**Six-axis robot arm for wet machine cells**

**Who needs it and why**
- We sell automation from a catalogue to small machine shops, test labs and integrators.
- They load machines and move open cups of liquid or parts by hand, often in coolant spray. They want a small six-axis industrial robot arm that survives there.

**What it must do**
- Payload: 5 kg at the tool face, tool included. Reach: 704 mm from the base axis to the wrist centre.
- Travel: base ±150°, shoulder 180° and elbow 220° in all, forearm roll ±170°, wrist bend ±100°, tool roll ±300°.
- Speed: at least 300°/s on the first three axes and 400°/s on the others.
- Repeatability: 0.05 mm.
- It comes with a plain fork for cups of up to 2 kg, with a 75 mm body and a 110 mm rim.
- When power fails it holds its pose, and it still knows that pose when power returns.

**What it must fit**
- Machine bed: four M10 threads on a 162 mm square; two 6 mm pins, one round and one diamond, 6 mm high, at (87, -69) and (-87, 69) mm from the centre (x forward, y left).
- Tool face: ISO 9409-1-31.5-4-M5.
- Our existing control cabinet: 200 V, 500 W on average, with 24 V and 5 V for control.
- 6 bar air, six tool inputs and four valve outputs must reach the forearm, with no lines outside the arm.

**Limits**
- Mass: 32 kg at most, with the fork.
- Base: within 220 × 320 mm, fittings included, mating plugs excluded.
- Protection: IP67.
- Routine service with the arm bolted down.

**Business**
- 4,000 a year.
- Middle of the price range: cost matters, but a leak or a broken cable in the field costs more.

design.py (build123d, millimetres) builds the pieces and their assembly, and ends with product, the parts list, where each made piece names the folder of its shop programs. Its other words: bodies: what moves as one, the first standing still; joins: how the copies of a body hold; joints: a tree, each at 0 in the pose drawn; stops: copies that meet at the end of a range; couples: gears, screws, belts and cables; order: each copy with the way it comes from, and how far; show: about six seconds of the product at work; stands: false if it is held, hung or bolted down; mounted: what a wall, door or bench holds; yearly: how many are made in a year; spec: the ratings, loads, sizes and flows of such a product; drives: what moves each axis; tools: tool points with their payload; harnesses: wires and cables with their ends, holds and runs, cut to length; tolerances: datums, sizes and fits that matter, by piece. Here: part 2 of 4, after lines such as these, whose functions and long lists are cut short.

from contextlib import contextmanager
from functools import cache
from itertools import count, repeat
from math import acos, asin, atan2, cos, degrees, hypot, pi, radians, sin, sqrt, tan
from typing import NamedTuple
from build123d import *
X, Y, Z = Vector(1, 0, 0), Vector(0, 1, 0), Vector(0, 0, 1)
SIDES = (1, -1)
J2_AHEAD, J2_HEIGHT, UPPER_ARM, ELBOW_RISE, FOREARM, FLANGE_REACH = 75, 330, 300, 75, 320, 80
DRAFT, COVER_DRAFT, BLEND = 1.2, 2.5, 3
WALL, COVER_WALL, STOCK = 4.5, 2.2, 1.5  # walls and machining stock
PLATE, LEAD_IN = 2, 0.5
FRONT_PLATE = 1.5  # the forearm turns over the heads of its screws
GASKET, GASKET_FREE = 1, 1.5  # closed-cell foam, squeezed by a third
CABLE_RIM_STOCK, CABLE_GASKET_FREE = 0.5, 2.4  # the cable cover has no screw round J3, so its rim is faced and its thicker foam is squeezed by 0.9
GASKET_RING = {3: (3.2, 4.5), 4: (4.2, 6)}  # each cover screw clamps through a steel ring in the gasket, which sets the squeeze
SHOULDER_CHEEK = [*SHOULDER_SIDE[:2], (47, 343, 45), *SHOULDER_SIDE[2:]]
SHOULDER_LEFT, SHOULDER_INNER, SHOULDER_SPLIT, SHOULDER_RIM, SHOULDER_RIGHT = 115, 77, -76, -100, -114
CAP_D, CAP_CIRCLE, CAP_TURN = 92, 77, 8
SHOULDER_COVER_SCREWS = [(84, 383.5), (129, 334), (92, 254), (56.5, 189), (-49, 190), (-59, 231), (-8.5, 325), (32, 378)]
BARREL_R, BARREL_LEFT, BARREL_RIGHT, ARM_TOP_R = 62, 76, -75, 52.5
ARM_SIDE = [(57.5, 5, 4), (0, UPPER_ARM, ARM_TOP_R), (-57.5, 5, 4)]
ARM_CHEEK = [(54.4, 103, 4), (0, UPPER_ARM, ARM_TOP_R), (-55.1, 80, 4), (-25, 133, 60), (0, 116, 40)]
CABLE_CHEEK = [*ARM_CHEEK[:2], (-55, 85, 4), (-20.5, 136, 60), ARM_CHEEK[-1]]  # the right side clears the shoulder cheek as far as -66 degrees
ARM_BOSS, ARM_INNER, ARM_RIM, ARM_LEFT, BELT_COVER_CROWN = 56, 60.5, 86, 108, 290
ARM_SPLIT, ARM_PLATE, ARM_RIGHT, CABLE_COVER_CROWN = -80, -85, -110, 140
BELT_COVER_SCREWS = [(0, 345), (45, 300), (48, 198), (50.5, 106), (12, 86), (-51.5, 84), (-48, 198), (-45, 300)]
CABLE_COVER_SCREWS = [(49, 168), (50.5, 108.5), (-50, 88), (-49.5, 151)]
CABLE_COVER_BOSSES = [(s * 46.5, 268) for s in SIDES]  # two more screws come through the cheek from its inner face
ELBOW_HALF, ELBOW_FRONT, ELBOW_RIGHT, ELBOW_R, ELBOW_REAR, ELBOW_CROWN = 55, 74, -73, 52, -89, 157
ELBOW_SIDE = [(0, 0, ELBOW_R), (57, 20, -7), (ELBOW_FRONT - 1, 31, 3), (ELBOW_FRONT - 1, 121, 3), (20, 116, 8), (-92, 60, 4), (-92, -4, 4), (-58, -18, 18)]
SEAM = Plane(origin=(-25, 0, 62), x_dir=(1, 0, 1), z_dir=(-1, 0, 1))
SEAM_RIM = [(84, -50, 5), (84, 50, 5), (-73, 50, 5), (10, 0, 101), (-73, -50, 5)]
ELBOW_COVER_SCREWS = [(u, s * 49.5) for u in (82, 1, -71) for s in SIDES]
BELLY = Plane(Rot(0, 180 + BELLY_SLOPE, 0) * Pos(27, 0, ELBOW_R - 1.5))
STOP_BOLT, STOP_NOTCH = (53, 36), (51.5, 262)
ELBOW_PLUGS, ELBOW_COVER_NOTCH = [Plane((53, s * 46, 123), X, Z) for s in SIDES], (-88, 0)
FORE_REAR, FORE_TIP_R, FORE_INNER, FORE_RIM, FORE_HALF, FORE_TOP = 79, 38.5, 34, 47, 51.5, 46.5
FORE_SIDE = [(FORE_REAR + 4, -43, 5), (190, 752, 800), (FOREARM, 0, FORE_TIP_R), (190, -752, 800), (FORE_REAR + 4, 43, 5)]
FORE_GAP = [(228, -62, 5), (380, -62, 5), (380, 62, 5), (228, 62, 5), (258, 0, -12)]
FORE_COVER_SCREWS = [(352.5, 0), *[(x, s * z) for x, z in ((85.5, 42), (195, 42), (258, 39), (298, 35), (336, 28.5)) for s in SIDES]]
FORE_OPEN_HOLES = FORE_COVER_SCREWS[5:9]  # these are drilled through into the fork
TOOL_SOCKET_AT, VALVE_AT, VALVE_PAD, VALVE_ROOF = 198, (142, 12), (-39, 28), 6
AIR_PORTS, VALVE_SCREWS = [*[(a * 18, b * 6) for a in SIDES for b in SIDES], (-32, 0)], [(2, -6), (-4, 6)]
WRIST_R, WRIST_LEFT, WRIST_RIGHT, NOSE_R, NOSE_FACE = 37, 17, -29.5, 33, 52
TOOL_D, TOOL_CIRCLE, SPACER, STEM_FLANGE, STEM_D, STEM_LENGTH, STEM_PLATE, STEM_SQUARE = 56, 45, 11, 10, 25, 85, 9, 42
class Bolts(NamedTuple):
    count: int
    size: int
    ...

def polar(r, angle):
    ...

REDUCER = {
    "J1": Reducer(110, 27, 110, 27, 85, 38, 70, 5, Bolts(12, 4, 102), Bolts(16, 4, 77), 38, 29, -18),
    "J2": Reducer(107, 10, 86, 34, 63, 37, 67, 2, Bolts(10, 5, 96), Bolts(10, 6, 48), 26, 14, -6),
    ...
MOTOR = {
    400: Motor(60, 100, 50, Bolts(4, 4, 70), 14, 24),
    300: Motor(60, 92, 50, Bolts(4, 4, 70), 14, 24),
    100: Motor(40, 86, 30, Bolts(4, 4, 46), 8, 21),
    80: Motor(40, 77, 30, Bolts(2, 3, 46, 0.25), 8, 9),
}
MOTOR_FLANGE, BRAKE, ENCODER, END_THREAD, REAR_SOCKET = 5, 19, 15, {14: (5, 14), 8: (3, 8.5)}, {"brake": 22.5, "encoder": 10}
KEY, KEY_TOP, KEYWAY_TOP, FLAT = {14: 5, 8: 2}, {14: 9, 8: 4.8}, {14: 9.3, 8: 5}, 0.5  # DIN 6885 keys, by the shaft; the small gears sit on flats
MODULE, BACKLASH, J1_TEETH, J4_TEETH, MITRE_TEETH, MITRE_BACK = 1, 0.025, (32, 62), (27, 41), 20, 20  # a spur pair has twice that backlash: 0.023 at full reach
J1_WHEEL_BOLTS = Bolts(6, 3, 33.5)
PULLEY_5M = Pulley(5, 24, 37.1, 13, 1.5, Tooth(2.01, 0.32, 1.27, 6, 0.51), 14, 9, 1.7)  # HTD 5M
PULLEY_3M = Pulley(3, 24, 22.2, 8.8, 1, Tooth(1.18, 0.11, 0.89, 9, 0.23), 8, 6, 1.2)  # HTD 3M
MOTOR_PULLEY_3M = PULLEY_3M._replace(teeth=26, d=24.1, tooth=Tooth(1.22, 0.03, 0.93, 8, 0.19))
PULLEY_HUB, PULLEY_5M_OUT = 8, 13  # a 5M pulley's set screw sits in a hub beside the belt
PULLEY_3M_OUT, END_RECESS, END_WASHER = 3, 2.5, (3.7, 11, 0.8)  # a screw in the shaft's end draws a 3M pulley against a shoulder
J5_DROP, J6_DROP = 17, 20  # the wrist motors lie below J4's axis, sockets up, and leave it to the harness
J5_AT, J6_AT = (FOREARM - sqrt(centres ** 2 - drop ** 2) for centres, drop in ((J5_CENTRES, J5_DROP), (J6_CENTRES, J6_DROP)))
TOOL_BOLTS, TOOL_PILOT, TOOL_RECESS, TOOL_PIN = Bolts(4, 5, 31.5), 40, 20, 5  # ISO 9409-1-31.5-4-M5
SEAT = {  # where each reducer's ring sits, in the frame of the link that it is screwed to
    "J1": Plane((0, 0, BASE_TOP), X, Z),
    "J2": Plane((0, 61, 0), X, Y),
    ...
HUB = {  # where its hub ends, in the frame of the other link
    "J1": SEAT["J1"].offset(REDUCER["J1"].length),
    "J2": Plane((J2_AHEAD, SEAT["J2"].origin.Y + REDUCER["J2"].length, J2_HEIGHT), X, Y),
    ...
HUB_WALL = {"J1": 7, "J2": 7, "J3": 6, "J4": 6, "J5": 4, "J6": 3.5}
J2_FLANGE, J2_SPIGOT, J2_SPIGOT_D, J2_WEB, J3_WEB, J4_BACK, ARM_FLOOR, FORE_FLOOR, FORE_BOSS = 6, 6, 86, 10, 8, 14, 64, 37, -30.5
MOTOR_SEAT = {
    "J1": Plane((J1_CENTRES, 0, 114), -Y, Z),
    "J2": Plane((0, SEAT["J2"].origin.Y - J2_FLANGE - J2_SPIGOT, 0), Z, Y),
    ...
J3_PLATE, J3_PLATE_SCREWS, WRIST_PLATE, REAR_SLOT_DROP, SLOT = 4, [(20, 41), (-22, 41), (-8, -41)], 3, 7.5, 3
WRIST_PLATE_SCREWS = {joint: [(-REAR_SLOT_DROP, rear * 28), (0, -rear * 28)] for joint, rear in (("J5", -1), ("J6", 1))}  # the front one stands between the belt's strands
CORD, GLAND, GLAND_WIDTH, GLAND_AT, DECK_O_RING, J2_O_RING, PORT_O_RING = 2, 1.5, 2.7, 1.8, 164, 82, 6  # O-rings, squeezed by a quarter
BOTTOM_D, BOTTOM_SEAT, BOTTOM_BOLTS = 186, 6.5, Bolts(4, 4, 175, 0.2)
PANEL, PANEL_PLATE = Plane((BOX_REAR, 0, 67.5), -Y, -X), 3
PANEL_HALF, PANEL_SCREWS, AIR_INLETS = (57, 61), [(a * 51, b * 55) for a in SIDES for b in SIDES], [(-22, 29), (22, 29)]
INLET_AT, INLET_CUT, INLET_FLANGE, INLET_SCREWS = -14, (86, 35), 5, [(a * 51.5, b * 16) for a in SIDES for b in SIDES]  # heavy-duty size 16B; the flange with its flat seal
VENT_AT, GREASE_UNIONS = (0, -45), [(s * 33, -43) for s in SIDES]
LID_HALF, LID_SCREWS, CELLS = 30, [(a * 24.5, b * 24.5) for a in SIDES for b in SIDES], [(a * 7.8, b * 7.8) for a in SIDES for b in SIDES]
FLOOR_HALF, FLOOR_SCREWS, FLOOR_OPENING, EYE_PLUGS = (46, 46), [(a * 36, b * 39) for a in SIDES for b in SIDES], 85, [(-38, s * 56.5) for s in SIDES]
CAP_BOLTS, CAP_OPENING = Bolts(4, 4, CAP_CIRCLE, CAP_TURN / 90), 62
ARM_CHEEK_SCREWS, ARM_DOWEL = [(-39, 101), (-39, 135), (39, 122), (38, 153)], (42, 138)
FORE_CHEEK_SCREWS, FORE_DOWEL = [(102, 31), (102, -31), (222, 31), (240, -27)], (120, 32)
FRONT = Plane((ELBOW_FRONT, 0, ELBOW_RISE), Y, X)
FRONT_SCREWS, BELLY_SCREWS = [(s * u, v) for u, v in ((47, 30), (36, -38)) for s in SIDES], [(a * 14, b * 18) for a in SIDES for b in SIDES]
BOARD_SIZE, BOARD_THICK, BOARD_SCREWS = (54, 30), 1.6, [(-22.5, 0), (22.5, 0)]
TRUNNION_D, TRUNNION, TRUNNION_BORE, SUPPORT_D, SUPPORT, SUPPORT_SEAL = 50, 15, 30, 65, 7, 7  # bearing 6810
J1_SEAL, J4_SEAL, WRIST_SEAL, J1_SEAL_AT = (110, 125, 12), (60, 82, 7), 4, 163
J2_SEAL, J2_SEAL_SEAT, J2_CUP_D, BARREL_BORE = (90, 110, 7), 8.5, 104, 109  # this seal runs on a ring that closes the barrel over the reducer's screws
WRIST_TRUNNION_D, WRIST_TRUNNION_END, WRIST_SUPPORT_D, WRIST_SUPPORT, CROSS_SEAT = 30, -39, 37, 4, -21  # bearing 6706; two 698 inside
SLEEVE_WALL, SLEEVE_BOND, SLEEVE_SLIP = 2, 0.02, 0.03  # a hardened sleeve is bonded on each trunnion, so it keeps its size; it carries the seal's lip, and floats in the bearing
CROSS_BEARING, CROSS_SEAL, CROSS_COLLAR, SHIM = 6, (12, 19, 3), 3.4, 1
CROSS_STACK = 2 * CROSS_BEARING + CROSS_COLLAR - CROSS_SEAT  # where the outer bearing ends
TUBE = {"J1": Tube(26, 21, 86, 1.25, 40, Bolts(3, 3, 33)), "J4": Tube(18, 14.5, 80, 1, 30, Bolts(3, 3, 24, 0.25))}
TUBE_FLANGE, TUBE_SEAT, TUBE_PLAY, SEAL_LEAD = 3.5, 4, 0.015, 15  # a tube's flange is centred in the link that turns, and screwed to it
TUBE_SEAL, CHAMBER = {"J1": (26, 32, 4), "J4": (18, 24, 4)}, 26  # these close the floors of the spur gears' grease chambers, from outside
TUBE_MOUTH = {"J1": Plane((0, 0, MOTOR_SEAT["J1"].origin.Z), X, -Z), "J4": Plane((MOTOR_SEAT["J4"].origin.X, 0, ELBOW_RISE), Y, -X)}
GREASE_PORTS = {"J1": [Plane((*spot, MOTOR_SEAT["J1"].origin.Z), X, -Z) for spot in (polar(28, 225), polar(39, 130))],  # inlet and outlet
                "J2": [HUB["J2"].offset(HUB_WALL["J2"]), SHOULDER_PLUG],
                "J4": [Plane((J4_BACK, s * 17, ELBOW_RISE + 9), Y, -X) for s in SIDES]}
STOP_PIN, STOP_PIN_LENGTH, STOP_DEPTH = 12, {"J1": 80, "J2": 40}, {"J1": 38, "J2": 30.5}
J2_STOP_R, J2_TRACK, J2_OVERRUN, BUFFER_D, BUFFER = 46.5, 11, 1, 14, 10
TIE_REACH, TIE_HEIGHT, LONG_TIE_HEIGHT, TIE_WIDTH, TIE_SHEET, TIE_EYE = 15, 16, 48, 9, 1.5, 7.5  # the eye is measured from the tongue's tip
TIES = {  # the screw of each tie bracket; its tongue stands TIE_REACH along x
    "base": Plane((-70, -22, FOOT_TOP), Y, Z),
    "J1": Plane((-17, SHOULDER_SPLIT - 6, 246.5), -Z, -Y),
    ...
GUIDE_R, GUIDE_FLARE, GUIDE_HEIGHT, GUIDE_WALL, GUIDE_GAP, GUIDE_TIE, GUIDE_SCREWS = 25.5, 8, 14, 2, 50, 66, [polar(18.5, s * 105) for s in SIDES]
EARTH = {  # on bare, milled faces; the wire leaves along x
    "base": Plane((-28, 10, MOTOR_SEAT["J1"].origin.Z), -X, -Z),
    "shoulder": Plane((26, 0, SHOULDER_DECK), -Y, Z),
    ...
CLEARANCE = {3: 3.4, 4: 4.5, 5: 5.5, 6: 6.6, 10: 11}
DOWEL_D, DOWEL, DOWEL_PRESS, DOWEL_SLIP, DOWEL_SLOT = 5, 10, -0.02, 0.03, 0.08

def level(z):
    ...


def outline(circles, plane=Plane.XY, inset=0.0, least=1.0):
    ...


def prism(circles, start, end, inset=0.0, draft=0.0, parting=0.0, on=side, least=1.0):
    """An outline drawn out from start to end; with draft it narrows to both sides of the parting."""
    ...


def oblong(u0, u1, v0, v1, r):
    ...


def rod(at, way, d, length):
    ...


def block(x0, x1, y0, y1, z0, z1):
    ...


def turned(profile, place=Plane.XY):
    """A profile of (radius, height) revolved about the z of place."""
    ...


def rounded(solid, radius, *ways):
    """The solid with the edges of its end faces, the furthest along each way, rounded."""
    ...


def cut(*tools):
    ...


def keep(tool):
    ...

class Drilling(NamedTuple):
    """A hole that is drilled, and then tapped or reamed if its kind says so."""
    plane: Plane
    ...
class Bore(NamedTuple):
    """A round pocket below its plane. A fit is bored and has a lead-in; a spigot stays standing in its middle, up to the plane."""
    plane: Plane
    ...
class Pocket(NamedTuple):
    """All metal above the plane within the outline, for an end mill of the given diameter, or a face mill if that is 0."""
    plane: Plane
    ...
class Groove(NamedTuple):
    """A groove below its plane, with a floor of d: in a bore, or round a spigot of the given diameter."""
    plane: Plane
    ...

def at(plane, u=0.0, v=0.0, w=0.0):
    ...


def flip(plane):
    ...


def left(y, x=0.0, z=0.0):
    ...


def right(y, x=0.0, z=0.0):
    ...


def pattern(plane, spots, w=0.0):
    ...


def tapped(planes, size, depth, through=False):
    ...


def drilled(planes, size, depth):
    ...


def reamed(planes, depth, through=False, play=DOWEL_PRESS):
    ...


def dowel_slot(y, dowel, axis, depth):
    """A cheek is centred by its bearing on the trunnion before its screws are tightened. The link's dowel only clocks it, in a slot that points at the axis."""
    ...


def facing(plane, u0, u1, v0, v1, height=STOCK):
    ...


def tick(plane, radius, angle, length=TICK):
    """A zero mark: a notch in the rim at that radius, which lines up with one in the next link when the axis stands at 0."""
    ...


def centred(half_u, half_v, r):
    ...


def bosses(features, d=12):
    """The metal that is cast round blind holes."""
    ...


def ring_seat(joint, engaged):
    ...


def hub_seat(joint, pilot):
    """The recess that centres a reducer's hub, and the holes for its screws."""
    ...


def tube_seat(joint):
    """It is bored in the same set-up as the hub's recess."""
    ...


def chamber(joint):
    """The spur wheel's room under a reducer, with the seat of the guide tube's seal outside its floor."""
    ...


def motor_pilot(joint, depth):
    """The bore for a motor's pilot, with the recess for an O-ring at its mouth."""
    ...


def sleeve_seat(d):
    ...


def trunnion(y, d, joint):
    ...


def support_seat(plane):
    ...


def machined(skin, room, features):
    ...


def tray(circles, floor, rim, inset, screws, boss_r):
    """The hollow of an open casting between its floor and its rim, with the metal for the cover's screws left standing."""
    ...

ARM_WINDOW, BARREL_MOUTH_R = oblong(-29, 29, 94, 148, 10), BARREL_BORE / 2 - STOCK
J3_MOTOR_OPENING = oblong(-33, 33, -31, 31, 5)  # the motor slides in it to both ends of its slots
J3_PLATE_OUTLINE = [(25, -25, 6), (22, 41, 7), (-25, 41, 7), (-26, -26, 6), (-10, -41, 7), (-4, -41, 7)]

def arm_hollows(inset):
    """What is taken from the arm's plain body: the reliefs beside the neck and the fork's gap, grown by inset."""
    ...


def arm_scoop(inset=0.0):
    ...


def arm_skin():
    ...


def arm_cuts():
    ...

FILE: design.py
@cache
def arm_room():
    seat, core = SEAT["J2"].origin.Y - J2_FLANGE, J2_SPIGOT_D / 2 - STOCK
    with BuildPart() as room:
        add(prism(ARM_SIDE, ARM_SPLIT + 5, ARM_FLOOR - 5, WALL, DRAFT))
        cut(*arm_hollows(WALL), arm_scoop(WALL))
        cut(rod((0, seat - J2_SPIGOT, 0), Y, 2 * BARREL_R - 4, 40), rod((0, BARREL_RIGHT + 6, 0), -Y, 2 * BARREL_R - 4, 20))
        add(prism([(0, 0, BARREL_R)], BARREL_RIGHT + 6, seat - J2_SPIGOT, WALL, DRAFT))
        cut(*[rod(plane.origin, -Y, 9, J2_WEB) for plane in pattern(left(seat), REDUCER["J2"].ring_bolts)])
        cut(*bosses([f for f in arm_cuts() if f.plane.origin.Z > BARREL_R], 14))
        cut(prism([(0, -J2_STOP_R, 10), (0, -BARREL_R, 11)], BARREL_RIGHT, BARREL_RIGHT + STOP_DEPTH["J2"] + 6))
        add(tray(ARM_CHEEK, ARM_FLOOR + 1, ARM_RIM + STOCK, WALL + 1.2, BELT_COVER_SCREWS, 5.2))
        cut(*[prism([(s * STOP_NOTCH[0], STOP_NOTCH[1], 10.5), (s * 64, 280, 10.5)], ARM_FLOOR, ARM_INNER + 9.5) for s in SIDES])
        add(prism(J3_MOTOR_OPENING, -8, 2, on=MOTOR_SEAT["J3"].offset))
        add(prism(ARM_WINDOW, ARM_SPLIT - STOCK, ARM_SPLIT + 8))
        add(turned([(0, seat - J2_WEB - 1), (core, seat - J2_WEB - 1), (core, seat + STOCK), (55.5, seat + STOCK), (55.5, BARREL_LEFT - 9),
                    (BARREL_MOUTH_R, BARREL_LEFT - 6), (BARREL_MOUTH_R, BARREL_LEFT + STOCK), (0, BARREL_LEFT + STOCK)], left(0)))
        add(turned([(0, -8), (21, -8), (13.5, 0), (13.5, TRUNNION + STOCK), (0, TRUNNION + STOCK)], right(BARREL_RIGHT)))
    return room.part


def make_upper_arm():
    return machined(arm_skin(), arm_room(), arm_cuts())


@cache
def arm_cheek_skin():
    face, back, boss = ARM_SPLIT + STOCK, ARM_PLATE - STOCK, ELBOW_RIGHT - 1 + STOCK
    with BuildPart() as skin:
        add(prism(CABLE_CHEEK, back, face, draft=DRAFT, least=4))
        add(prism([(0, UPPER_ARM, ARM_TOP_R - 2)], face, boss, 0, 3, face))
        add(prism([(0, UPPER_ARM, 38)], ARM_PLATE - 4.5, back, 0, 3, back))
        cut(turned([(38, 0), (39, -6), (45, -6), (46, 0)], left(boss, 0, UPPER_ARM)))
        cut(prism([(0, UPPER_ARM, 28)], ARM_PLATE - 5, boss, 0, -3, face), prism(ARM_WINDOW, back, face, 0, 3, back))
    return skin.part


def arm_cheek_cuts():
    boss, plate = left(ELBOW_RIGHT - 1, 0, UPPER_ARM), ARM_SPLIT - ARM_PLATE
    return [
        Pocket(right(ARM_PLATE), oblong(-70, 70, 62, 260, 9), STOCK, 16), Bore(right(ARM_PLATE - 4.5, 0, UPPER_ARM), 140, 4.5, spigot=74),
        *[Bore(left(ARM_SPLIT + STOCK, *p), 8.6, STOCK) for p in CABLE_COVER_BOSSES], *tapped([EARTH["upper arm"]], 4, plate + STOCK, True),
        facing(boss, -52, 52, -52, 52), Pocket(left(ARM_SPLIT), oblong(-70, 70, -182, -62, 9), STOCK, 16), *support_seat(boss),
        *drilled([left(ARM_SPLIT, *p) for p in ARM_CHEEK_SCREWS], 5, plate), *drilled([left(ARM_SPLIT, *p) for p in CABLE_COVER_SCREWS + CABLE_COVER_BOSSES], 4, plate),
        dowel_slot(ARM_SPLIT, ARM_DOWEL, (0, UPPER_ARM), plate), *tapped([flip(TIES[name].offset(-plate)) for name in ("leads", "arm")], 4, plate, True),
    ]


def make_upper_arm_cheek():
    return machined(arm_cheek_skin(), None, arm_cheek_cuts())


# ---------------------------------------------------------------- elbow
FEED_PAD, FEED_PAD_R = (47, ELBOW_RISE), 10  # it ties J4's seat to the right flank, where a riser feeds it
PINION_RECESS, PINION_RECESS_FLOOR = oblong(-10, 10, -14, 4, 5), 26  # cores out the metal between the motor's pocket and J4's seat


def elbow_crown(inset=0.0):
    return rod((ELBOW_REAR + ELBOW_CROWN, 0, -100), Z, 2 * (ELBOW_CROWN - inset), 300)


def beyond_seam(height):
    return prism(centred(150, 90, 1), height, 100, on=SEAM.offset)

def barrel_blend(radius=5):
    """The cove between the right barrel and the elbow's flank; it runs out where the flank gets narrow."""
    root = ELBOW_R - 2 + radius
    with BuildPart() as cove:
        add(rod((0, 2 - ELBOW_HALF, 0), -Y, 2 * root - 2, radius + 1.5))
        cut(Solid.make_torus(root, radius, right(0.2 - ELBOW_HALF - radius)))
        keep(prism(ELBOW_SIDE, -ELBOW_HALF - radius, 2 - ELBOW_HALF, 3.5, 5, 2 - ELBOW_HALF, least=3))
    return cove.part


@cache
def elbow_skin():
    with BuildPart() as skin:
        add(prism(ELBOW_SIDE, -ELBOW_HALF, ELBOW_HALF, draft=DRAFT, least=3))
        keep(elbow_crown())
        fillet([edge for face in skin.faces().filter_by(Axis.Y) for edge in face.edges()], 2)
        cut(beyond_seam(STOCK))
        add(prism([(0, 0, ELBOW_R - 0.5)], ELBOW_RIGHT - STOCK, -50, draft=DRAFT))
        add(barrel_blend())
        add(prism([(0, 0, TRUNNION_D / 2 + 1)], ELBOW_RIGHT - TRUNNION - STOCK, ELBOW_RIGHT, 0, 2, ELBOW_RIGHT))
    return skin.part


@cache
def elbow_cuts():
    motor, seat = flip(MOTOR_SEAT["J4"]), SEAT["J4"]
    back = seat.origin.X - CHAMBER - J4_BACK
    return [
        Bore(left(ELBOW_HALF), 92, ELBOW_HALF - SEAT["J3"].origin.Y), Bore(SEAT["J3"], REDUCER["J3"].pilot_d, J3_WEB, True, through=True),
        *tapped(pattern(SEAT["J3"], REDUCER["J3"].ring_bolts), 3, J3_WEB, True), *tapped([left(ELBOW_HALF, *STOP_BOLT)], 6, 14),
        *trunnion(ELBOW_RIGHT, 106, "J3"),
        facing(FRONT, -56, 56, -49, 50, 2.5), Bore(FRONT, J4_SEAL[1], ELBOW_FRONT - seat.origin.X, True), *chamber("J4"),
        *ring_seat("J4", 8), *tapped(pattern(FRONT, FRONT_SCREWS), 4, 9.5),
        Pocket(motor, centred(22.5, 22.5, 8.5), STOCK, 16), *motor_pilot("J4", 22), *tapped(pattern(motor, MOTOR[100].bolts), 4, 8.2),
        Bore(TUBE_MOUTH["J4"].offset(STOCK), 33, STOCK), *tapped(GREASE_PORTS["J4"], 6, back, True),
        Bore(EARTH["elbow"].offset(STOCK), 14, STOCK), *tapped([EARTH["elbow"]], 4, 8), *tapped(ELBOW_PLUGS, 4, 7),
        Bore(TIES["J4 rear"].offset(STOCK), 16, STOCK), *tapped([TIES["J4 rear"]], 4, 8),
        tick(left(ELBOW_HALF), ELBOW_R, 180, 1.5), tick(FRONT, 49, 90),
        facing(SEAM, -96, 92, -56, 56), *tapped(pattern(SEAM, ELBOW_COVER_SCREWS), 4, 9),
        Pocket(BELLY, centred(20, 24, 6), 2, 10), Bore(BELLY, 24, 6, through=True), *tapped(pattern(BELLY, BELLY_SCREWS), 3, 7),
    ]


@cache
def elbow_room():
    face, pilot = J4_BACK - ELBOW_FRONT, REDUCER["J3"].pilot_d / 2 - STOCK
    with BuildPart() as room:
        add(prism(ELBOW_SIDE, WALL - ELBOW_HALF, ELBOW_HALF - WALL, WALL + 0.5, DRAFT, least=3))
        keep(elbow_crown(WALL))
        cut(beyond_seam(STOCK), block(ELBOW_FRONT - WALL, 90, -60, 60, 0, 130))
        add(rod((0, -48, 0), -Y, 2 * ELBOW_R - 13, -54 - ELBOW_RIGHT))
        cut(rod((0, SEAT["J3"].origin.Y - J3_WEB, 0), Y, 2 * ELBOW_R - 2, 40))
        cut(turned([(0, 0), (45.5, 0), (45.5, -33), (39, -39.5), (29.5, -39.5), (29.5, face), (0, face)], FRONT), prism(centred(21, 21, 5), -STOCK, 28, on=MOTOR_SEAT["J4"].offset))
        cut(prism([(*FEED_PAD, FEED_PAD_R)], -ELBOW_HALF, -34))
        cut(rod(EARTH["elbow"].offset(STOCK).origin, X, 12, 30), rod(TUBE_MOUTH["J4"].offset(STOCK).origin, X, 31, 8), rod(TIES["J4 rear"].offset(STOCK).origin, X, 10, 20))
        cut(*bosses([f for f in elbow_cuts() if isinstance(f, Drilling) and (abs(f.plane.origin.Y) in (36, 47, 49.5, ELBOW_HALF) or f.plane.z_dir.Z < -0.5 or f.plane.z_dir.Z > 0.5)]))
        add(turned([(0, 25), (pilot, 25), (pilot, SEAT["J3"].origin.Y + STOCK), (44.5, SEAT["J3"].origin.Y + STOCK), (44.5, ELBOW_HALF), (0, ELBOW_HALF)], left(0)))
        add(turned([(0, -8), (21, -8), (13.5, 0), (13.5, TRUNNION + STOCK), (0, TRUNNION + STOCK)], right(ELBOW_RIGHT)))
        add(turned([(0, 3), (39.5, 3), (39.5, -24.5), (23.5, -24.5), (23.5, -50.5), (0, -50.5)], FRONT))
        add(rod(MOTOR_SEAT["J4"].offset(-3).origin, X, 27, 23.5))
        add(rounded(prism(PINION_RECESS, 18, PINION_RECESS_FLOOR, on=MOTOR_SEAT["J4"].offset), BLEND, X))
        add(prism(centred(31, 28, 5), 24, 63, on=flip(MOTOR_SEAT["J4"]).offset))  # the way of the tools for the J4 motor's screws
    return room.part


def make_elbow_housing():
    return machined(elbow_skin(), elbow_room(), elbow_cuts())


# ---------------------------------------------------------------- forearm and wrist
FORE_WALL, WRIST_MOTORS, BAY_HALF, TAIL_R = HUB["J4"].origin.X + HUB_WALL["J4"], ((J5_AT, J5_DROP), (J6_AT, J6_DROP)), (22, 21), 19
FORE_WINDOW = oblong(FORE_WALL + STOCK, 247, -10, 21.5, 2)
# Behind each motor plate the window is deeper, for the key of J4's hub screws
LEFT_HUB_WINDOW, RIGHT_HUB_WINDOW = (oblong(FORE_WALL + STOCK, x, 6 - drop - REAR_SLOT_DROP, 0, 2) for x, drop in WRIST_MOTORS)
# Under the window, each motor has a bay for its flange in one wall, and room for its tail in the other
J5_BAY, J6_BAY = (oblong(x - BAY_HALF[0], x + BAY_HALF[0], -drop - BAY_HALF[1], 0, 5) for x, drop in WRIST_MOTORS)
FORE_LEFT_OPENINGS = [FORE_WINDOW, LEFT_HUB_WINDOW, J5_BAY, oblong(95, 181, -J6_DROP - TAIL_R, 37, 6)]
FORE_RIGHT_OPENINGS = [FORE_WINDOW, RIGHT_HUB_WINDOW, J6_BAY, [(J5_AT, z, TAIL_R) for z in (-J5_DROP, 6)]]
WRIST_PLATE_OUTLINE = [(15, -15, 6), (15, 15, 6), (-REAR_SLOT_DROP, 29, 6), (-15, 15, 6), (-15, -15, 6), (0, -29, 6)]
WRIST_PLATE_SEAT = [(u, v, 6.5) for u, v in ((15, -31), (15, 31), (0, 31), (-15, 16.5), (-15, -16.5), (-REAR_SLOT_DROP, -31))]  # room to tension J5's belt
WRIST_PLATE_BOLTS = MOTOR[80].bolts._replace(count=4, turn=0.5)  # the plate takes its motor on either face


@cache
def forearm_skin():
    cast = [(u - STOCK * (u < 100), v, r) for u, v, r in FORE_SIDE]
    with BuildPart() as skin:
        add(prism(cast, -FORE_INNER - STOCK, FORE_RIM + STOCK, draft=DRAFT))
        cut(rounded(prism(FORE_GAP, -60, FORE_INNER), 3, Y))
        add(prism([(FOREARM, 0, 30)], HUB["J5"].origin.Y - 1.5, FORE_INNER, 0, 10, FORE_INNER))
    return skin.part


def open_holes(rim):
    return [Drilling(plane, "drill", 2.5, FORE_RIM - FORE_INNER, True) for plane in pattern(rim, FORE_OPEN_HOLES)]


@cache
def forearm_cuts():
    split, rear, valves, socket = right(-FORE_INNER), flip(HUB["J4"]), at(level(FORE_TOP), *VALVE_AT), at(level(FORE_TOP), TOOL_SOCKET_AT)
    roof = FORE_TOP - VALVE_ROOF
    return [
        facing(left(FORE_RIM), 75, 360, -49, 49), *tapped([left(FORE_RIM, *p) for p in FORE_COVER_SCREWS], 3, 7), *open_holes(left(FORE_RIM)),
        Bore(left(FORE_FLOOR + 1, FOREARM), 52, 1), Pocket(MOTOR_SEAT["J5"], WRIST_PLATE_SEAT, 1, 10), *tapped(pattern(MOTOR_SEAT["J5"], WRIST_PLATE_SCREWS["J5"]), 4, 8, True),
        facing(split, 75, 272, -49, 49), *tapped(pattern(split, FORE_CHEEK_SCREWS), 4, 8, True), *reamed([at(split, *FORE_DOWEL)], 8, True),
        *tapped(pattern(MOTOR_SEAT["J6"], WRIST_PLATE_SCREWS["J6"], FORE_INNER - FORE_FLOOR), 4, 8, True), *hub_seat("J5", 1.5), Bore(flip(HUB["J5"]), 20, HUB_WALL["J5"], through=True),
        facing(rear.offset(2), -50, 50, -49, 49, 3), *hub_seat("J4", 2), *tube_seat("J4"), tick(rear.offset(2), 48, -90), tick(right(FORE_INNER, FOREARM), FORE_TIP_R - 0.7, 0),
        Pocket(valves, oblong(*VALVE_PAD, -12, 12, 5.5), 2, 10), *tapped(pattern(valves, AIR_PORTS), 5, VALVE_ROOF, True), *drilled(pattern(valves, VALVE_SCREWS), 3, VALVE_ROOF),
        Pocket(left(VALVE_AT[1] - 16, VALVE_AT[0], roof), oblong(VALVE_PAD[0] - 9, VALVE_PAD[1] + 9, 0, 20, 8.5), FORE_FLOOR + 17 - VALVE_AT[1], 16),  # the seat of the valves' O-rings
        Pocket(left(8.5 - FORE_INNER, FORE_WALL), oblong(0, 20, -38, 38, 8.5), FORE_FLOOR + FORE_INNER - 7.5, 16),  # the seat of the heads of J4's hub screws, from both sides
        Pocket(right(-20, FORE_WALL), oblong(0, 14, -22, 22, 5.5), FORE_INNER - 20, 10),
        Pocket(EARTH["forearm"], oblong(-5.5, 12, -5.5, 5.5, 5.4), 1, 10), *tapped([EARTH["forearm"]], 4, 8, True),
        Pocket(TIES["J4 front"], oblong(-7, 14, -5.5, 5.5, 5.4), 1, 10), *tapped([TIES["J4 front"]], 4, 8, True),
        Bore(socket.offset(2), 28, 2), *tapped([socket], 16, 6, True),
    ]


@cache
def forearm_room():
    with BuildPart() as room:
        add(prism(FORE_SIDE, 8 - FORE_INNER, FORE_FLOOR - 8, 4, DRAFT))
        cut(prism(FORE_GAP, -60, 60, -4), block(60, FORE_WALL + STOCK, -60, 60, -60, 60), block(TOOL_SOCKET_AT - 15, TOOL_SOCKET_AT + 15, -15, 15, FORE_TOP - 6, 60))
        cut(block(VALVE_AT[0] + VALVE_PAD[0], VALVE_AT[0] + VALVE_PAD[1], VALVE_AT[1] - 15, FORE_FLOOR, FORE_TOP - VALVE_ROOF - STOCK, 60))
        add([prism(opening, -FORE_INNER - STOCK, -20) for opening in FORE_RIGHT_OPENINGS])
        add([prism(opening, 20, FORE_FLOOR + 2) for opening in FORE_LEFT_OPENINGS])
        add(tray(FORE_SIDE, FORE_FLOOR + 1, FORE_RIM + STOCK, WALL, FORE_COVER_SCREWS, 4.2))
    return room.part


def make_forearm():
    return machined(forearm_skin(), forearm_room(), forearm_cuts())


@cache
def forearm_cheek_skin():
    face = STOCK - FORE_INNER
    with BuildPart() as skin:
        add(prism(FORE_SIDE, -FORE_RIM - STOCK, face, draft=DRAFT))
        add(prism([(FOREARM, 0, 25.5)], face, FORE_BOSS + 1, 0, 5, face))
        cut(tray(FORE_SIDE, -FORE_FLOOR, -FORE_RIM - STOCK, WALL, FORE_COVER_SCREWS, 4.2))
        add(prism([(FOREARM, 0, 23)], -FORE_FLOOR - 2.5, -FORE_FLOOR, 0, 10, -FORE_FLOOR))
        cut(prism([(FOREARM, 0, 15.5)], -42, FORE_BOSS + 1, 0, -3, face), *[prism(opening, -FORE_FLOOR, face, 0, -3, face) for opening in FORE_RIGHT_OPENINGS])
    return skin.part


def forearm_cheek_cuts():
    rim, seat, floor = right(-FORE_RIM), left(FORE_BOSS, FOREARM), FORE_FLOOR - FORE_INNER
    screws = [*FORE_CHEEK_SCREWS, *[(J6_AT - v, u - J6_DROP) for u, v in WRIST_PLATE_SCREWS["J6"]]]
    return [
        facing(rim, 75, 360, -49, 49), *tapped(pattern(rim, FORE_COVER_SCREWS), 3, 7), *open_holes(rim),
        facing(seat, -26, 26, -26, 26, 1), Pocket(left(-FORE_INNER), oblong(66, 288, -58, 58, 9), STOCK, 16), Bore(seat, 116, FORE_BOSS + FORE_INNER, spigot=48),
        Bore(seat, WRIST_SUPPORT_D, WRIST_SEAL + WRIST_SUPPORT, True), Bore(seat.offset(-WRIST_SEAL - WRIST_SUPPORT), WRIST_SUPPORT_D - 2.5, 2, through=True),
        *drilled([left(-FORE_INNER, *p) for p in screws], 4, floor), dowel_slot(-FORE_INNER, FORE_DOWEL, (FOREARM, 0), floor),
    ]


def make_forearm_cheek():
    return machined(forearm_cheek_skin(), None, forearm_cheek_cuts())


WRIST_PLUGS = [Plane((0, 6, WRIST_R - 1), X, Z), Plane((44, 0, NOSE_R - 1), X, Z), Plane((0, 4 - MITRE_BACK, 1 - WRIST_R), X, -Z)]


@cache
def wrist_skin():
    with BuildPart() as skin:
        add(prism([(0, 0, WRIST_R)], WRIST_RIGHT - STOCK, WRIST_LEFT + STOCK, draft=DRAFT))
        add(prism([(0, 0, WRIST_TRUNNION_D / 2)], WRIST_TRUNNION_END - STOCK, WRIST_RIGHT, 0, 3, WRIST_RIGHT))
        add(turned([(0, 24), (27, 25), (NOSE_R, 33), (NOSE_R, NOSE_FACE + STOCK), (0, NOSE_FACE + STOCK)], Plane.YZ))
    return skin.part


@cache
def wrist_room():
    with BuildPart() as room:
        add(turned([(0, WRIST_TRUNNION_END - STOCK), (7, WRIST_TRUNNION_END - STOCK), (7, -17.5), (19.5, -17.5), (22.5, -14.5), (22.5, WRIST_LEFT + STOCK), (0, WRIST_LEFT + STOCK)], left(0)))
        add(rod((0, 0, 0), X, 23, NOSE_FACE + STOCK))
    return room.part


def wrist_cuts():
    sweep_d, end = 2 * FORE_TIP_R + 2, right(WRIST_TRUNNION_END)
    return [
        facing(SEAT["J6"], -37, 37, -37, 37, 2.5), Bore(SEAT["J6"], REDUCER["J6"].pilot_d, 4.5, True), Bore(SEAT["J6"].offset(-4.5), 38, 6.2), Bore(SEAT["J6"].offset(-10.7), 26, 23.8, through=True),
        *ring_seat("J6", 5.5), tick(left(NOSE_R), FORE_TIP_R + 2, 0, 1),
        Bore(left(NOSE_R + 1), sweep_d, NOSE_R + 1 - WRIST_LEFT), Bore(SEAT["J5"], REDUCER["J5"].pilot_d, WRIST_LEFT - CROSS_SEAT - 2, True), *ring_seat("J5", 5.5),
        facing(end, -18, 18, -18, 18, 2.5), Bore(end, sweep_d, WRIST_RIGHT - WRIST_TRUNNION_END, spigot=sleeve_seat(WRIST_TRUNNION_D)),
        Bore(end, 19, CROSS_SEAT - WRIST_TRUNNION_END, True), Bore(right(CROSS_SEAT), 17, 2, through=True), Groove(right(-CROSS_STACK - 1.1), 20, 1.1),  # DIN 472
        *[Bore(plane.offset(1.5), 9, 1.5) for plane in WRIST_PLUGS], *[Drilling(plane, "tap", 6, 7.6) for plane in WRIST_PLUGS],
        *[Drilling(plane.offset(-7), "drill", 5, depth, True) for plane, depth in zip(WRIST_PLUGS, (6, 7, 6))],
    ]


def make_wrist_housing():
    return machined(wrist_skin(), wrist_room(), wrist_cuts())


# ---------------------------------------------------------------- die-cast covers: the rim lies on z = 0
def outward(circles, spot):
    """The way from a screw to the nearest edge of an outline."""
    near = outline(circles).closest_points(Vertex(*spot, 0))[0]
    return (near - Vector(*spot, 0)).normalized()


def notch(spot, way, r, low, high, draft):
    return prism([(*spot, r), (spot[0] + 20 * way.X, spot[1] + 20 * way.Y, r + 1)], low, high, 0, draft, low, level)


def cored_holes(spots, size, height):
    return [prism([(u, v, CLEARANCE[size] / 2)], 0, height, 0, -2, height, level) for u, v in spots]


def side_cover(circles, rim, height, crown, screws, seat, hand=1, ball_from=None, posts=()):
    """A shell on the rim of a link, crowned across its width, with its screws sunk in notches at the edge.
    hand is -1 on the robot's left; beyond ball_from the crown falls away lengthwise too; posts fill a corner, or take screws from behind."""
    circles, screws = [(u, hand * v, r) for u, v, r in circles][::hand], [(u, hand * v) for u, v in screws]

    def dome(inset, edge):
        with BuildPart() as solid:
            add(prism(circles, 0, height - inset + bool(crown), abs(rim) * tan(radians(DRAFT)) + inset, COVER_DRAFT, on=level, least=edge + 1))
            if ball_from:
                centre = Plane((0, ball_from, height - crown), -Z, Y)
                keep(Solid.make_cylinder(crown - inset, ball_from, centre.offset(-ball_from)) + Solid.make_sphere(crown - inset, centre, angle1=0))
            elif crown:
                keep(Solid.make_cylinder(crown - inset, 400, Plane((0, -200 + 200 * hand, height - crown), -Z, Y)))
        top = [e for face in solid.faces() if min(v.Z for v in face.vertices()) > 1 for e in face.edges()]
        return solid.part.solid().fillet(edge, [e for e in top if top.count(e) == 1])

    ways = [outward(circles, spot) for spot in screws]
    with BuildPart() as room:
        add(dome(COVER_WALL, 1.8))
        cut(*[notch(spot, way, 6, 0, height, -COVER_DRAFT - 1) for spot, way in zip(screws, ways)],
            *[notch(spot, outward(circles, spot), 5, 0, height, -COVER_DRAFT) for spot in posts])
    with BuildPart() as cover:
        add(dome(0, 4))
        cut(room.part)
        cut(*[notch(spot, way, 4.6, seat, height + 1, -4) for spot, way in zip(screws, ways)], *cored_holes(screws, 4, seat))
    return cover.part


SHOULDER_COVER_SEAT, BELT_COVER_SEAT, CABLE_COVER_SEAT, ELBOW_COVER_SEAT = 7, 11, 6, 4
FORE_COVER, FORE_RECESS = FORE_HALF - FORE_RIM - GASKET, 1.5


def make_shoulder_cover():
    return side_cover(SHOULDER_CHEEK, SHOULDER_RIM, SHOULDER_RIM - SHOULDER_RIGHT - GASKET, 0, SHOULDER_COVER_SCREWS, SHOULDER_COVER_SEAT)


def make_belt_cover():
    return side_cover(ARM_CHEEK, ARM_RIM, ARM_LEFT - ARM_RIM - GASKET, BELT_COVER_CROWN, BELT_COVER_SCREWS, BELT_COVER_SEAT, -1)


def cable_cover_casting():
    with BuildPart() as cover:
        add(side_cover(CABLE_CHEEK, ARM_PLATE, ARM_PLATE - ARM_RIGHT - GASKET, CABLE_COVER_CROWN, CABLE_COVER_SCREWS, CABLE_COVER_SEAT, ball_from=UPPER_ARM, posts=[*CABLE_COVER_BOSSES, (50, 105)]))
        cut(*[prism([(u, v, 1.55)], 0, 8.5, 0, 2, 0, level) for u, v in CABLE_COVER_BOSSES])
    return cover.part


def cable_cover_cuts():
    rim = level(CABLE_RIM_STOCK)
    return [facing(flip(rim), -62, 62, -354, -72, CABLE_RIM_STOCK), *tapped(map(flip, pattern(rim, CABLE_COVER_BOSSES)), 4, 7)]


def make_cable_cover():
    return machined(cable_cover_casting(), None, cable_cover_cuts())


def make_elbow_cover():
    def dome(inset, edge):
        with BuildPart() as solid:
            add(SEAM.to_local_coords(prism(ELBOW_SIDE, -60, 60, inset + 0.5, least=3)))
            keep(SEAM.to_local_coords(elbow_crown(inset)))
            fillet(max(solid.edges(), key=lambda e: (e @ 0.5).Z), 9 - inset)
            keep(prism(centred(150, ELBOW_HALF, 1), -5, 70, inset, 1.5, -5, level))
            fillet([e for e in solid.edges() if e.center().Z > 0 and abs(e.center().Y) > 30], edge)
            keep(block(-150, 150, -60, 60, 0, 70))
        return solid.part

    ways = [Vector(0, v).normalized() for u, v in ELBOW_COVER_SCREWS]
    with BuildPart() as room:
        add(dome(COVER_WALL, 1.5))
        cut(*[notch(spot, way, 6.6, 0, 60, -2) for spot, way in zip(ELBOW_COVER_SCREWS, ways)], notch(ELBOW_COVER_NOTCH, -X, 6.6, 0, 60, -2))
    with BuildPart() as cover:
        add(dome(0, 3))
        add(prism(SEAM_RIM, 0, ELBOW_COVER_SEAT, 0.2, 1.5, on=level))
        cut(room.part)
        cut(*[notch(spot, way, 4.6, ELBOW_COVER_SEAT, 60, -2) for spot, way in zip(ELBOW_COVER_SCREWS, ways)], *cored_holes(ELBOW_COVER_SCREWS, 4, ELBOW_COVER_SEAT))
        cut(notch(ELBOW_COVER_NOTCH, -X, 4.6, ELBOW_COVER_SEAT, 60, -2))
    return cover.part


def make_forearm_cover():
    with BuildPart() as cover:
        add(rounded(prism(FORE_SIDE, 0, FORE_COVER, FORE_RIM * tan(radians(DRAFT)), COVER_DRAFT, on=level), 1.5, Z))
        with BuildPart(mode=Mode.SUBTRACT):
            add(prism(FORE_SIDE, 0, FORE_RECESS, WALL, 8, on=level, least=3))
            cut(*[prism([(u, v, 4.2)], 0, FORE_RECESS, 0, -8, on=level) for u, v in FORE_COVER_SCREWS])
        cut(*cored_holes(FORE_COVER_SCREWS, 3, FORE_COVER))
        cut(*[prism([(FOREARM - 1, s * 26, 4)], FORE_COVER - 0.5, FORE_COVER, 0, 20, FORE_COVER, level) for s in SIDES])
        cut(*[prism([(FOREARM - 1, s * 26, 1.2)], FORE_COVER - 0.9, FORE_COVER, 0, 20, FORE_COVER, level) for s in SIDES])
    return cover.part


def guide_cone(inset=0.0):
    """It widens toward the rim, so that the harness stays on it."""
    return prism([(0, 0, GUIDE_R)], 0, GUIDE_HEIGHT - inset, inset, GUIDE_FLARE, 0, level)


def make_cable_guide():
    gap = [(2, 0, 1), *[(*polar(3 * GUIDE_R, s * GUIDE_GAP), 1) for s in (-1, 1)]]
    tie_slot = prism(oblong(GUIDE_R - 7.5, GUIDE_R + 2, -2.3, 2.3, 1), GUIDE_HEIGHT - 3.2, GUIDE_HEIGHT, 0, 3, GUIDE_HEIGHT, level, 0.5)
    with BuildPart() as guide:
        add(guide_cone())
        cut(guide_cone(GUIDE_WALL))
        cut(prism(gap, 0, GUIDE_HEIGHT, 0, -DRAFT, on=level), prism([(0, 0, TRUNNION_BORE / 2)], 0, GUIDE_HEIGHT, 0, DRAFT, GUIDE_HEIGHT, level))
        cut(*[tie_slot.rotate(Axis.Z, s * GUIDE_TIE) for s in SIDES], *cored_holes(GUIDE_SCREWS, 3, GUIDE_HEIGHT))
    return guide.part


# ---------------------------------------------------------------- plates and gaskets: the underside lies on z = 0
def plate(circles, thickness, holes, windows=(), slots=(), slot_turn=0):
    """holes: (spots, diameter); windows: outlines; slots: spots of M4 slots, which lie at slot_turn to x."""
    with BuildPart() as sheet:
        with BuildSketch():
            add(Face(outline(circles)))
            for spots, d in holes:
                with Locations(*spots):
                    Circle(d / 2, mode=Mode.SUBTRACT)
            for window in windows:
                add(Face(outline(window)), mode=Mode.SUBTRACT)
            for spot in slots:
                with Locations(spot):
                    SlotCenterToCenter(SLOT, CLEARANCE[4], slot_turn, mode=Mode.SUBTRACT)
        extrude(amount=thickness)
    return sheet.part


def gasket(circles, screws, size, window=None, inset=0.0, width=4.0, free=GASKET_FREE):
    """A band along the outline, or the outline less a window, with an eye at each screw."""
    with BuildPart() as sheet:
        with BuildSketch():
            add(Face(outline(circles, inset=inset, least=4)))
            with BuildSketch(mode=Mode.SUBTRACT):
                add(Face(outline(window) if window else outline(circles, inset=inset + width, least=3)))
                with Locations(*screws):
                    Circle(GASKET_RING[size][1] / 2 + 3.2, mode=Mode.SUBTRACT)
            with Locations(*screws):
                Circle(GASKET_RING[size][1] / 2, mode=Mode.SUBTRACT)
        extrude(amount=free)
    return sheet.part


def make_bottom_plate():
    return plate([(0, 0, BOTTOM_D / 2)], PLATE, [(BOTTOM_BOLTS.spots(), CLEARANCE[4])])


def make_bottom_gasket():
    return gasket([(0, 0, BOTTOM_D / 2)], BOTTOM_BOLTS.spots(), 4, width=8)


def inlet_screws():
    return [(u, v + INLET_AT) for u, v in INLET_SCREWS]

def make_connector_plate():
    window = oblong(-INLET_CUT[0] / 2, INLET_CUT[0] / 2, INLET_AT - INLET_CUT[1] / 2, INLET_AT + INLET_CUT[1] / 2, 2)
    return plate(centred(*PANEL_HALF, 5), PANEL_PLATE, [(PANEL_SCREWS, CLEARANCE[4]), (AIR_INLETS, 12.5), (GREASE_UNIONS, 10.5), (inlet_screws(), 4), ([VENT_AT], 6)], [window])


def make_connector_gasket():
    return gasket(centred(*PANEL_HALF, 5), PANEL_SCREWS, 4, centred(47, 51, 10))


def make_battery_lid():
    return plate(centred(LID_HALF, LID_HALF, 5), PLATE, [(LID_SCREWS, CLEARANCE[4])])


def make_battery_gasket():
    return gasket(centred(LID_HALF, LID_HALF, 5), LID_SCREWS, 4, [(0, 0, 15)])


def make_floor_plate():
    return plate(centred(*FLOOR_HALF, 8), PLATE, [(FLOOR_SCREWS, CLEARANCE[4])])


def make_floor_gasket():
    return gasket(centred(*FLOOR_HALF, 8), FLOOR_SCREWS, 4, [(0, 0, FLOOR_OPENING / 2)])


def make_shoulder_cap():
    return plate([(0, 0, CAP_D / 2)], PLATE, [(CAP_BOLTS.spots(), CLEARANCE[4])])


def make_cap_gasket():
    return gasket([(0, 0, CAP_D / 2)], CAP_BOLTS.spots(), 4, [(0, 0, CAP_OPENING / 2)])


def make_elbow_front_plate():
    return plate(oblong(-54, 54, -45.5, 47.5, 4), FRONT_PLATE, [(FRONT_SCREWS, CLEARANCE[4]), ([(0, 0)], J4_SEAL[1] - 4)])


def make_elbow_hatch():
    return plate(centred(19.5, 23.5, 6), PLATE, [(BELLY_SCREWS, CLEARANCE[3])])


def make_hatch_gasket():
    return gasket(centred(19.5, 23.5, 6), BELLY_SCREWS, 3, [(0, 0, 12)])


def make_shoulder_gasket():
    return gasket(SHOULDER_CHEEK, SHOULDER_COVER_SCREWS, 4, inset=2.2)


def make_belt_gasket():
    return gasket(ARM_CHEEK, BELT_COVER_SCREWS, 4, inset=1.9)


def make_cable_gasket():
    return gasket(CABLE_CHEEK, CABLE_COVER_SCREWS + CABLE_COVER_BOSSES, 4, inset=1.9, free=CABLE_GASKET_FREE)


def make_elbow_gasket():
    return gasket(SEAM_RIM, ELBOW_COVER_SCREWS, 4, inset=0.2, width=6)


def make_forearm_gasket():
    return gasket(FORE_SIDE, FORE_COVER_SCREWS, 3, inset=1, width=3.5)


def make_j3_motor_plate():
    return plate(J3_PLATE_OUTLINE, J3_PLATE, [([(0, 0)], MOTOR[300].pilot_d + 0.4), (MOTOR[300].bolts.spots(), 4)], slots=J3_PLATE_SCREWS)


def make_wrist_motor_plate():
    return plate(WRIST_PLATE_OUTLINE, WRIST_PLATE, [([(0, 0)], MOTOR[80].pilot_d + 0.4), (WRIST_PLATE_BOLTS.spots(), WRIST_PLATE_BOLTS.size)], slots=WRIST_PLATE_SCREWS["J6"], slot_turn=90)


def tie_angle(height):
    """An angle with one screw in its foot; a cable tie goes round the tongue, or through its eye."""
    with BuildPart() as bracket:
        with BuildSketch(Plane.XZ) as section:
            inner = TIE_REACH - TIE_SHEET
            Polygon((-4.5, 0), (TIE_REACH, 0), (TIE_REACH, height), (inner, height), (inner, TIE_SHEET), (-4.5, TIE_SHEET), align=None)
            fillet(section.vertices().sort_by_distance((TIE_REACH, 0))[0], 2 * TIE_SHEET)
            fillet(section.vertices().sort_by_distance((inner, TIE_SHEET))[0], TIE_SHEET)
        extrude(amount=TIE_WIDTH / 2, both=True)
        Hole(CLEARANCE[4] / 2)
        cut(rod((inner, 0, height - TIE_EYE), X, CLEARANCE[4], TIE_SHEET))
    return bracket.part


def make_tie_bracket():
    return tie_angle(TIE_HEIGHT)


def make_long_tie_bracket():
    return tie_angle(LONG_TIE_HEIGHT)


def make_battery_board():
    return plate(centred(BOARD_SIZE[0] / 2, BOARD_SIZE[1] / 2, 2), BOARD_THICK, [(BOARD_SCREWS, 3.2)])


# ---------------------------------------------------------------- turned pieces: outside and bore as steps (diameter, from z, to z)
class Turning(NamedTuple):
    outside: list
    bore: list
    chamfer: float = 0.4
    lead: float = 0  # the low end tapers by this much a side, to open a seal's lip

    def contour(self, steps, way):
        """(radius, z) along the steps, with a chamfer on each edge that stands out; way is 1 outside and -1 in the bore."""
        points = []
        for k, (d, low, high) in enumerate(steps):
            r, c = d / 2, self.chamfer
            before, after = k == 0 or way * (d - steps[k - 1][0]) > 0, k == len(steps) - 1 or way * (d - steps[k + 1][0]) > 0
            points += [(r - way * c, low), (r, low + c)] if before else [(r, low)]
            points += [(r, high - c), (r - way * c, high)] if after else [(r, high)]
        if self.lead and way > 0:
            d, low, _ = steps[0]
            points[:2] = [(d / 2 - self.lead, low), (d / 2, low + self.lead / tan(radians(SEAL_LEAD)))]
        return points

    def blind(self):
        return bool(self.bore) and self.bore[0][1] > self.outside[0][1]

    def solid(self):
        low, high = self.outside[0][1], self.outside[-1][2]
        inner = self.contour(self.bore, -1) if self.bore else [(0, low), (0, high)]
        if self.blind():
            d, floor, _ = self.bore[0]
            inner = [(0, low), (0, floor), (d / 2, floor), *inner[2:]]
        return turned(self.contour(self.outside, 1) + inner[::-1])


def tip_d(teeth):
    return MODULE * (teeth + 2)


FLANGE_LENGTH, COLLAR_AT = -HUB["J6"].origin.X, CROSS_BEARING - CROSS_SEAT
CROSS_END, CROSS_KEY = FORE_FLOOR + MOTOR[80].shaft, 6
TURNING = {  # gears, pulleys, motor flange, seal ring, cross shaft, sleeves and tubes
    "J1 pinion": Turning([(28, 0, 8), (tip_d(J1_TEETH[0]), 8, 20)], [(14, 0, 20)]),
    "J1 wheel": Turning([(tip_d(J1_TEETH[1]), 0, 10)], [(41, 0, 3), (28, 3, 7), (38, 7, 10)]),
    "J4 pinion": Turning([(18, 0, 8), (tip_d(J4_TEETH[0]), 8, 17)], [(8, 0, 17)]),
    "J4 wheel": Turning([(35, 0, 8), (tip_d(J4_TEETH[1]), 8, 16)], [(25, 0, 16)]),
    "5M pulley": Turning([(28, -PULLEY_HUB, 0), *PULLEY_5M.steps()], [(PULLEY_5M.bore, -PULLEY_HUB, PULLEY_5M.width)], 0.3),
    "3M motor pulley": Turning(MOTOR_PULLEY_3M.steps(), [(PULLEY_3M.bore, 0, PULLEY_3M.width - END_RECESS), (END_WASHER[1] + 1, PULLEY_3M.width - END_RECESS, PULLEY_3M.width)], 0.2),
    "3M wrist pulley": Turning(PULLEY_3M.steps(), [(END_WASHER[1] + 1, 0, END_RECESS), (PULLEY_3M.bore, END_RECESS, PULLEY_3M.width)], 0.2),
    "J2 seal ring": Turning([(J2_SEAL[0], 0, 12), (BARREL_BORE - 0.05, 12, 19)], [(86.6, 0, 13.5), (105.5, 13.5, 19)], 0.2, 1),
    "J2 motor flange": Turning([(J2_SPIGOT_D - 0.03, 0, J2_SPIGOT), (REDUCER["J2"].d, J2_SPIGOT, J2_SPIGOT + J2_FLANGE)], [(MOTOR[400].pilot_d, 0, 9.5), (REDUCER["J2"].pilot_d, 9.5, J2_SPIGOT + J2_FLANGE)]),
    "Cross shaft": Turning([(8, 8, COLLAR_AT), (CROSS_SEAL[0], COLLAR_AT, COLLAR_AT + CROSS_COLLAR), (8, COLLAR_AT + CROSS_COLLAR, CROSS_END)], [], 0.5),
    **{name: Turning([(d - SLEEVE_SLIP, 0, length)], [(d - 2 * SLEEVE_WALL, 0, length)]) for name, d, length in (("Trunnion sleeve", TRUNNION_D, TRUNNION - 0.2), ("Wrist sleeve", WRIST_TRUNNION_D, WRIST_RIGHT - WRIST_TRUNNION_END))},
    **{f"{joint} guide tube": Turning([(t.d, -t.length, -TUBE_FLANGE), (t.flange_d - TUBE_PLAY, -TUBE_FLANGE, 0)], [(t.bore, -t.length, 0)], lead=t.lead) for joint, t in TUBE.items()},
    "Tool flange": Turning([(23.98, -2, 0), (51.8, 0, HUB_WALL["J6"]), (TOOL_PILOT, HUB_WALL["J6"], FLANGE_LENGTH)], [(TOOL_RECESS, FLANGE_LENGTH - 6, FLANGE_LENGTH)]),
    "Tool spacer": Turning([(TOOL_RECESS - 0.03, -3, 0), (TOOL_D, 0, SPACER)], [(10, -3, SPACER - 4), (16, SPACER - 4, SPACER)]),
    "Tool extension": Turning([(15.97, -3, 0), (TOOL_D, 0, STEM_FLANGE), (STEM_D, STEM_FLANGE, STEM_LENGTH - STEM_PLATE), (TOOL_D - 1, STEM_LENGTH - STEM_PLATE, STEM_LENGTH)], []),
}
SET_SCREW_AT = 4


def set_screw_hole(name):
    """The tapped hole along x through the hub of a gear or pulley."""
    piece = TURNING[name]
    d, low, high = piece.outside[0]
    return Drilling(Plane((d / 2, 0, (low + high) / 2), Z, X), "tap", 4, (d - piece.bore[0][0]) / 2 + 1, True)


def keyway(d, height):
    return block(0, KEYWAY_TOP[d], -KEY[d] / 2, KEY[d] / 2, -height, height)


def tooth_gaps(teeth, low, high):
    """The gaps between involute teeth of 20 degrees; a tooth stands on x."""
    pitch_r = MODULE * teeth / 2
    base_r, root_r, tip_r = pitch_r * cos(radians(20)), pitch_r - 1.25 * MODULE, pitch_r + MODULE + 0.1

    def half_gap(r):
        roll = acos(min(base_r / r, 1))
        return degrees((pi * MODULE / 2 + BACKLASH) / (2 * pitch_r) - (tan(radians(20)) - radians(20)) + tan(roll) - roll)

    start = max(base_r, root_r + 0.05)
    flanks = [[Vector(*polar(r, 180 / teeth + s * half_gap(r)), low) for r in (root_r, start, pitch_r, tip_r)] for s in SIDES]
    edges = [Edge.make_line(flanks[0][k], flanks[1][k]) for k in (0, 3)]
    edges += [edge for flank in flanks for edge in (Edge.make_line(*flank[:2]), Edge.make_three_point_arc(*flank[1:]))]
    gap = Solid.extrude(Face(Wire(edges)), Z * (high - low))
    return [gap.rotate(Axis.Z, 360 * k / teeth) for k in range(teeth)]


def hub_gear(name, teeth):
    piece = TURNING[name]
    with BuildPart() as gear:
        add(piece.solid())
        cut(*tooth_gaps(teeth, *piece.outside[1][1:]))
        cut(set_screw_hole(name).solid())
        if piece.bore[0][0] == 14:
            cut(keyway(14, 30))
    return gear.part


def make_j1_pinion():
    return hub_gear("J1 pinion", J1_TEETH[0])


def make_j4_pinion():
    return hub_gear("J4 pinion", J4_TEETH[0])


def make_j4_wheel():
    return hub_gear("J4 wheel", J4_TEETH[1])


def j1_wheel_cuts():
    return drilled(pattern(flip(level(3)), J1_WHEEL_BOLTS), 3, 4)


def make_j1_wheel():
    with BuildPart() as gear:
        add(TURNING["J1 wheel"].solid())
        cut(*tooth_gaps(J1_TEETH[1], *TURNING["J1 wheel"].outside[0][1:]))
        cut(*[hole.solid() for hole in j1_wheel_cuts()])
    return gear.part


def groove_arcs(size, angle=0.0):
    """Tip, both roots and tip of the groove at that angle, as circles of the pulley's outline. The cutter skims the turned diameter."""
    tooth, r = size.tooth, size.d / 2 - 0.025
    root, across, along = Vector(r - tooth.depth + tooth.root_r, tooth.offset), Vector(polar(1, 90 + tooth.lean)), Vector(polar(1, tooth.lean))
    aside = root.dot(across) + tooth.root_r + tooth.tip_r
    tip = across * aside + along * sqrt((r - tooth.tip_r) ** 2 - aside ** 2)
    arcs = [(Vector(p.X, s * p.Y).rotate(Axis.Z, angle), radius) for s in (-1, 1) for p, radius in ((root, -tooth.root_r), (tip, tooth.tip_r))[::s]]
    return [(p.X, p.Y, radius) for p, radius in arcs]


def pulley(name, size, *holes):
    """One rim each: the two pulleys of a belt face opposite ways."""
    toothed = [arc for k in range(size.teeth) for arc in groove_arcs(size, 360 * (k + 0.5) / size.teeth)]
    with BuildPart() as wheel:
        add(TURNING[name].solid())
        with BuildSketch(level(size.rim)):
            Circle(size.d)
            add(Face(outline(toothed)), mode=Mode.SUBTRACT)
        extrude(amount=size.width, mode=Mode.SUBTRACT)
        cut(keyway(size.bore, 30), *[hole.solid() for hole in holes])
    return wheel.part


def make_5m_pulley():
    return pulley("5M pulley", PULLEY_5M, set_screw_hole("5M pulley"))


def make_3m_motor_pulley():
    return pulley("3M motor pulley", MOTOR_PULLEY_3M)


def make_3m_wrist_pulley():
    return pulley("3M wrist pulley", PULLEY_3M)


def guide_tube_cuts(joint):
    return tapped(pattern(level(0), TUBE[joint].bolts), TUBE[joint].bolts.size, TUBE_FLANGE, True)


def make_j1_guide_tube():
    """Keeps the harness off the wave generator, which spins round it, and the grease off the harness."""
    return machined(TURNING["J1 guide tube"].solid(), None, guide_tube_cuts("J1"))


def make_j4_guide_tube():
    return machined(TURNING["J4 guide tube"].solid(), None, guide_tube_cuts("J4"))


def make_j2_seal_ring():
    return machined(TURNING["J2 seal ring"].solid(), None, [])


def make_trunnion_sleeve():
    return machined(TURNING["Trunnion sleeve"].solid(), None, [])


def make_wrist_sleeve():
    return machined(TURNING["Wrist sleeve"].solid(), None, [])


def j2_flange_cuts():
    return [*drilled(pattern(flip(level(J2_SPIGOT)), REDUCER["J2"].ring_bolts), 5, J2_FLANGE), *tapped(pattern(flip(level(0)), MOTOR[400].bolts), 4, 6.2),
            Groove(flip(level(GLAND_AT)), J2_SPIGOT_D - 2 * GLAND, GLAND_WIDTH, J2_SPIGOT_D)]


def make_j2_motor_flange():
    return machined(TURNING["J2 motor flange"].solid(), None, j2_flange_cuts())


def key_outline(length):
    return [(along, 0, KEY[8] / 2) for along in (KEY[8] / 2, length - KEY[8] / 2)]


CROSS_KEYSEAT = Plane((KEY_TOP[8] - KEY[8], 0, CROSS_END - CROSS_KEY + 0.1), Z, X)


def cross_shaft_cuts():
    """The mitre gear's flat, the pulley's keyseat, which runs out at the end, and the thread for its screw."""
    return [Pocket(Plane((4 - FLAT, 0, 0), Z, X), oblong(12.5, 19.5, -7, 7, 2.5), FLAT, 4), Pocket(CROSS_KEYSEAT, key_outline(CROSS_KEY + 2), KEY[8], 1.5), *tapped([level(CROSS_END)], *END_THREAD[8])]


def make_cross_shaft():
    return machined(TURNING["Cross shaft"].solid(), None, cross_shaft_cuts())


def tool_flange_cuts():
    face = level(FLANGE_LENGTH)
    return [*drilled(pattern(level(HUB_WALL["J6"]), REDUCER["J6"].hub_bolts), 3, HUB_WALL["J6"]), *tapped(pattern(face, TOOL_BOLTS), 5, 8.3),
            Drilling(at(face, TOOL_BOLTS.circle / 2), "ream", TOOL_PIN, 6)]


def make_tool_flange():
    return machined(TURNING["Tool flange"].solid(), None, tool_flange_cuts())


STEM_BOLTS = Bolts(4, 5, TOOL_CIRCLE, 0)


def tool_spacer_cuts():
    face = level(SPACER)
    return [*[Bore(plane, 9.5, 6) for plane in pattern(face, TOOL_BOLTS)], *drilled(pattern(face, TOOL_BOLTS, -6), 5, SPACER - 6),
            *tapped(pattern(face, STEM_BOLTS), 5, SPACER, True), *reamed([at(face, TOOL_BOLTS.circle / 2)], SPACER, True, DOWEL_SLIP)]


def make_tool_spacer():
    return machined(TURNING["Tool spacer"].solid(), None, tool_spacer_cuts())
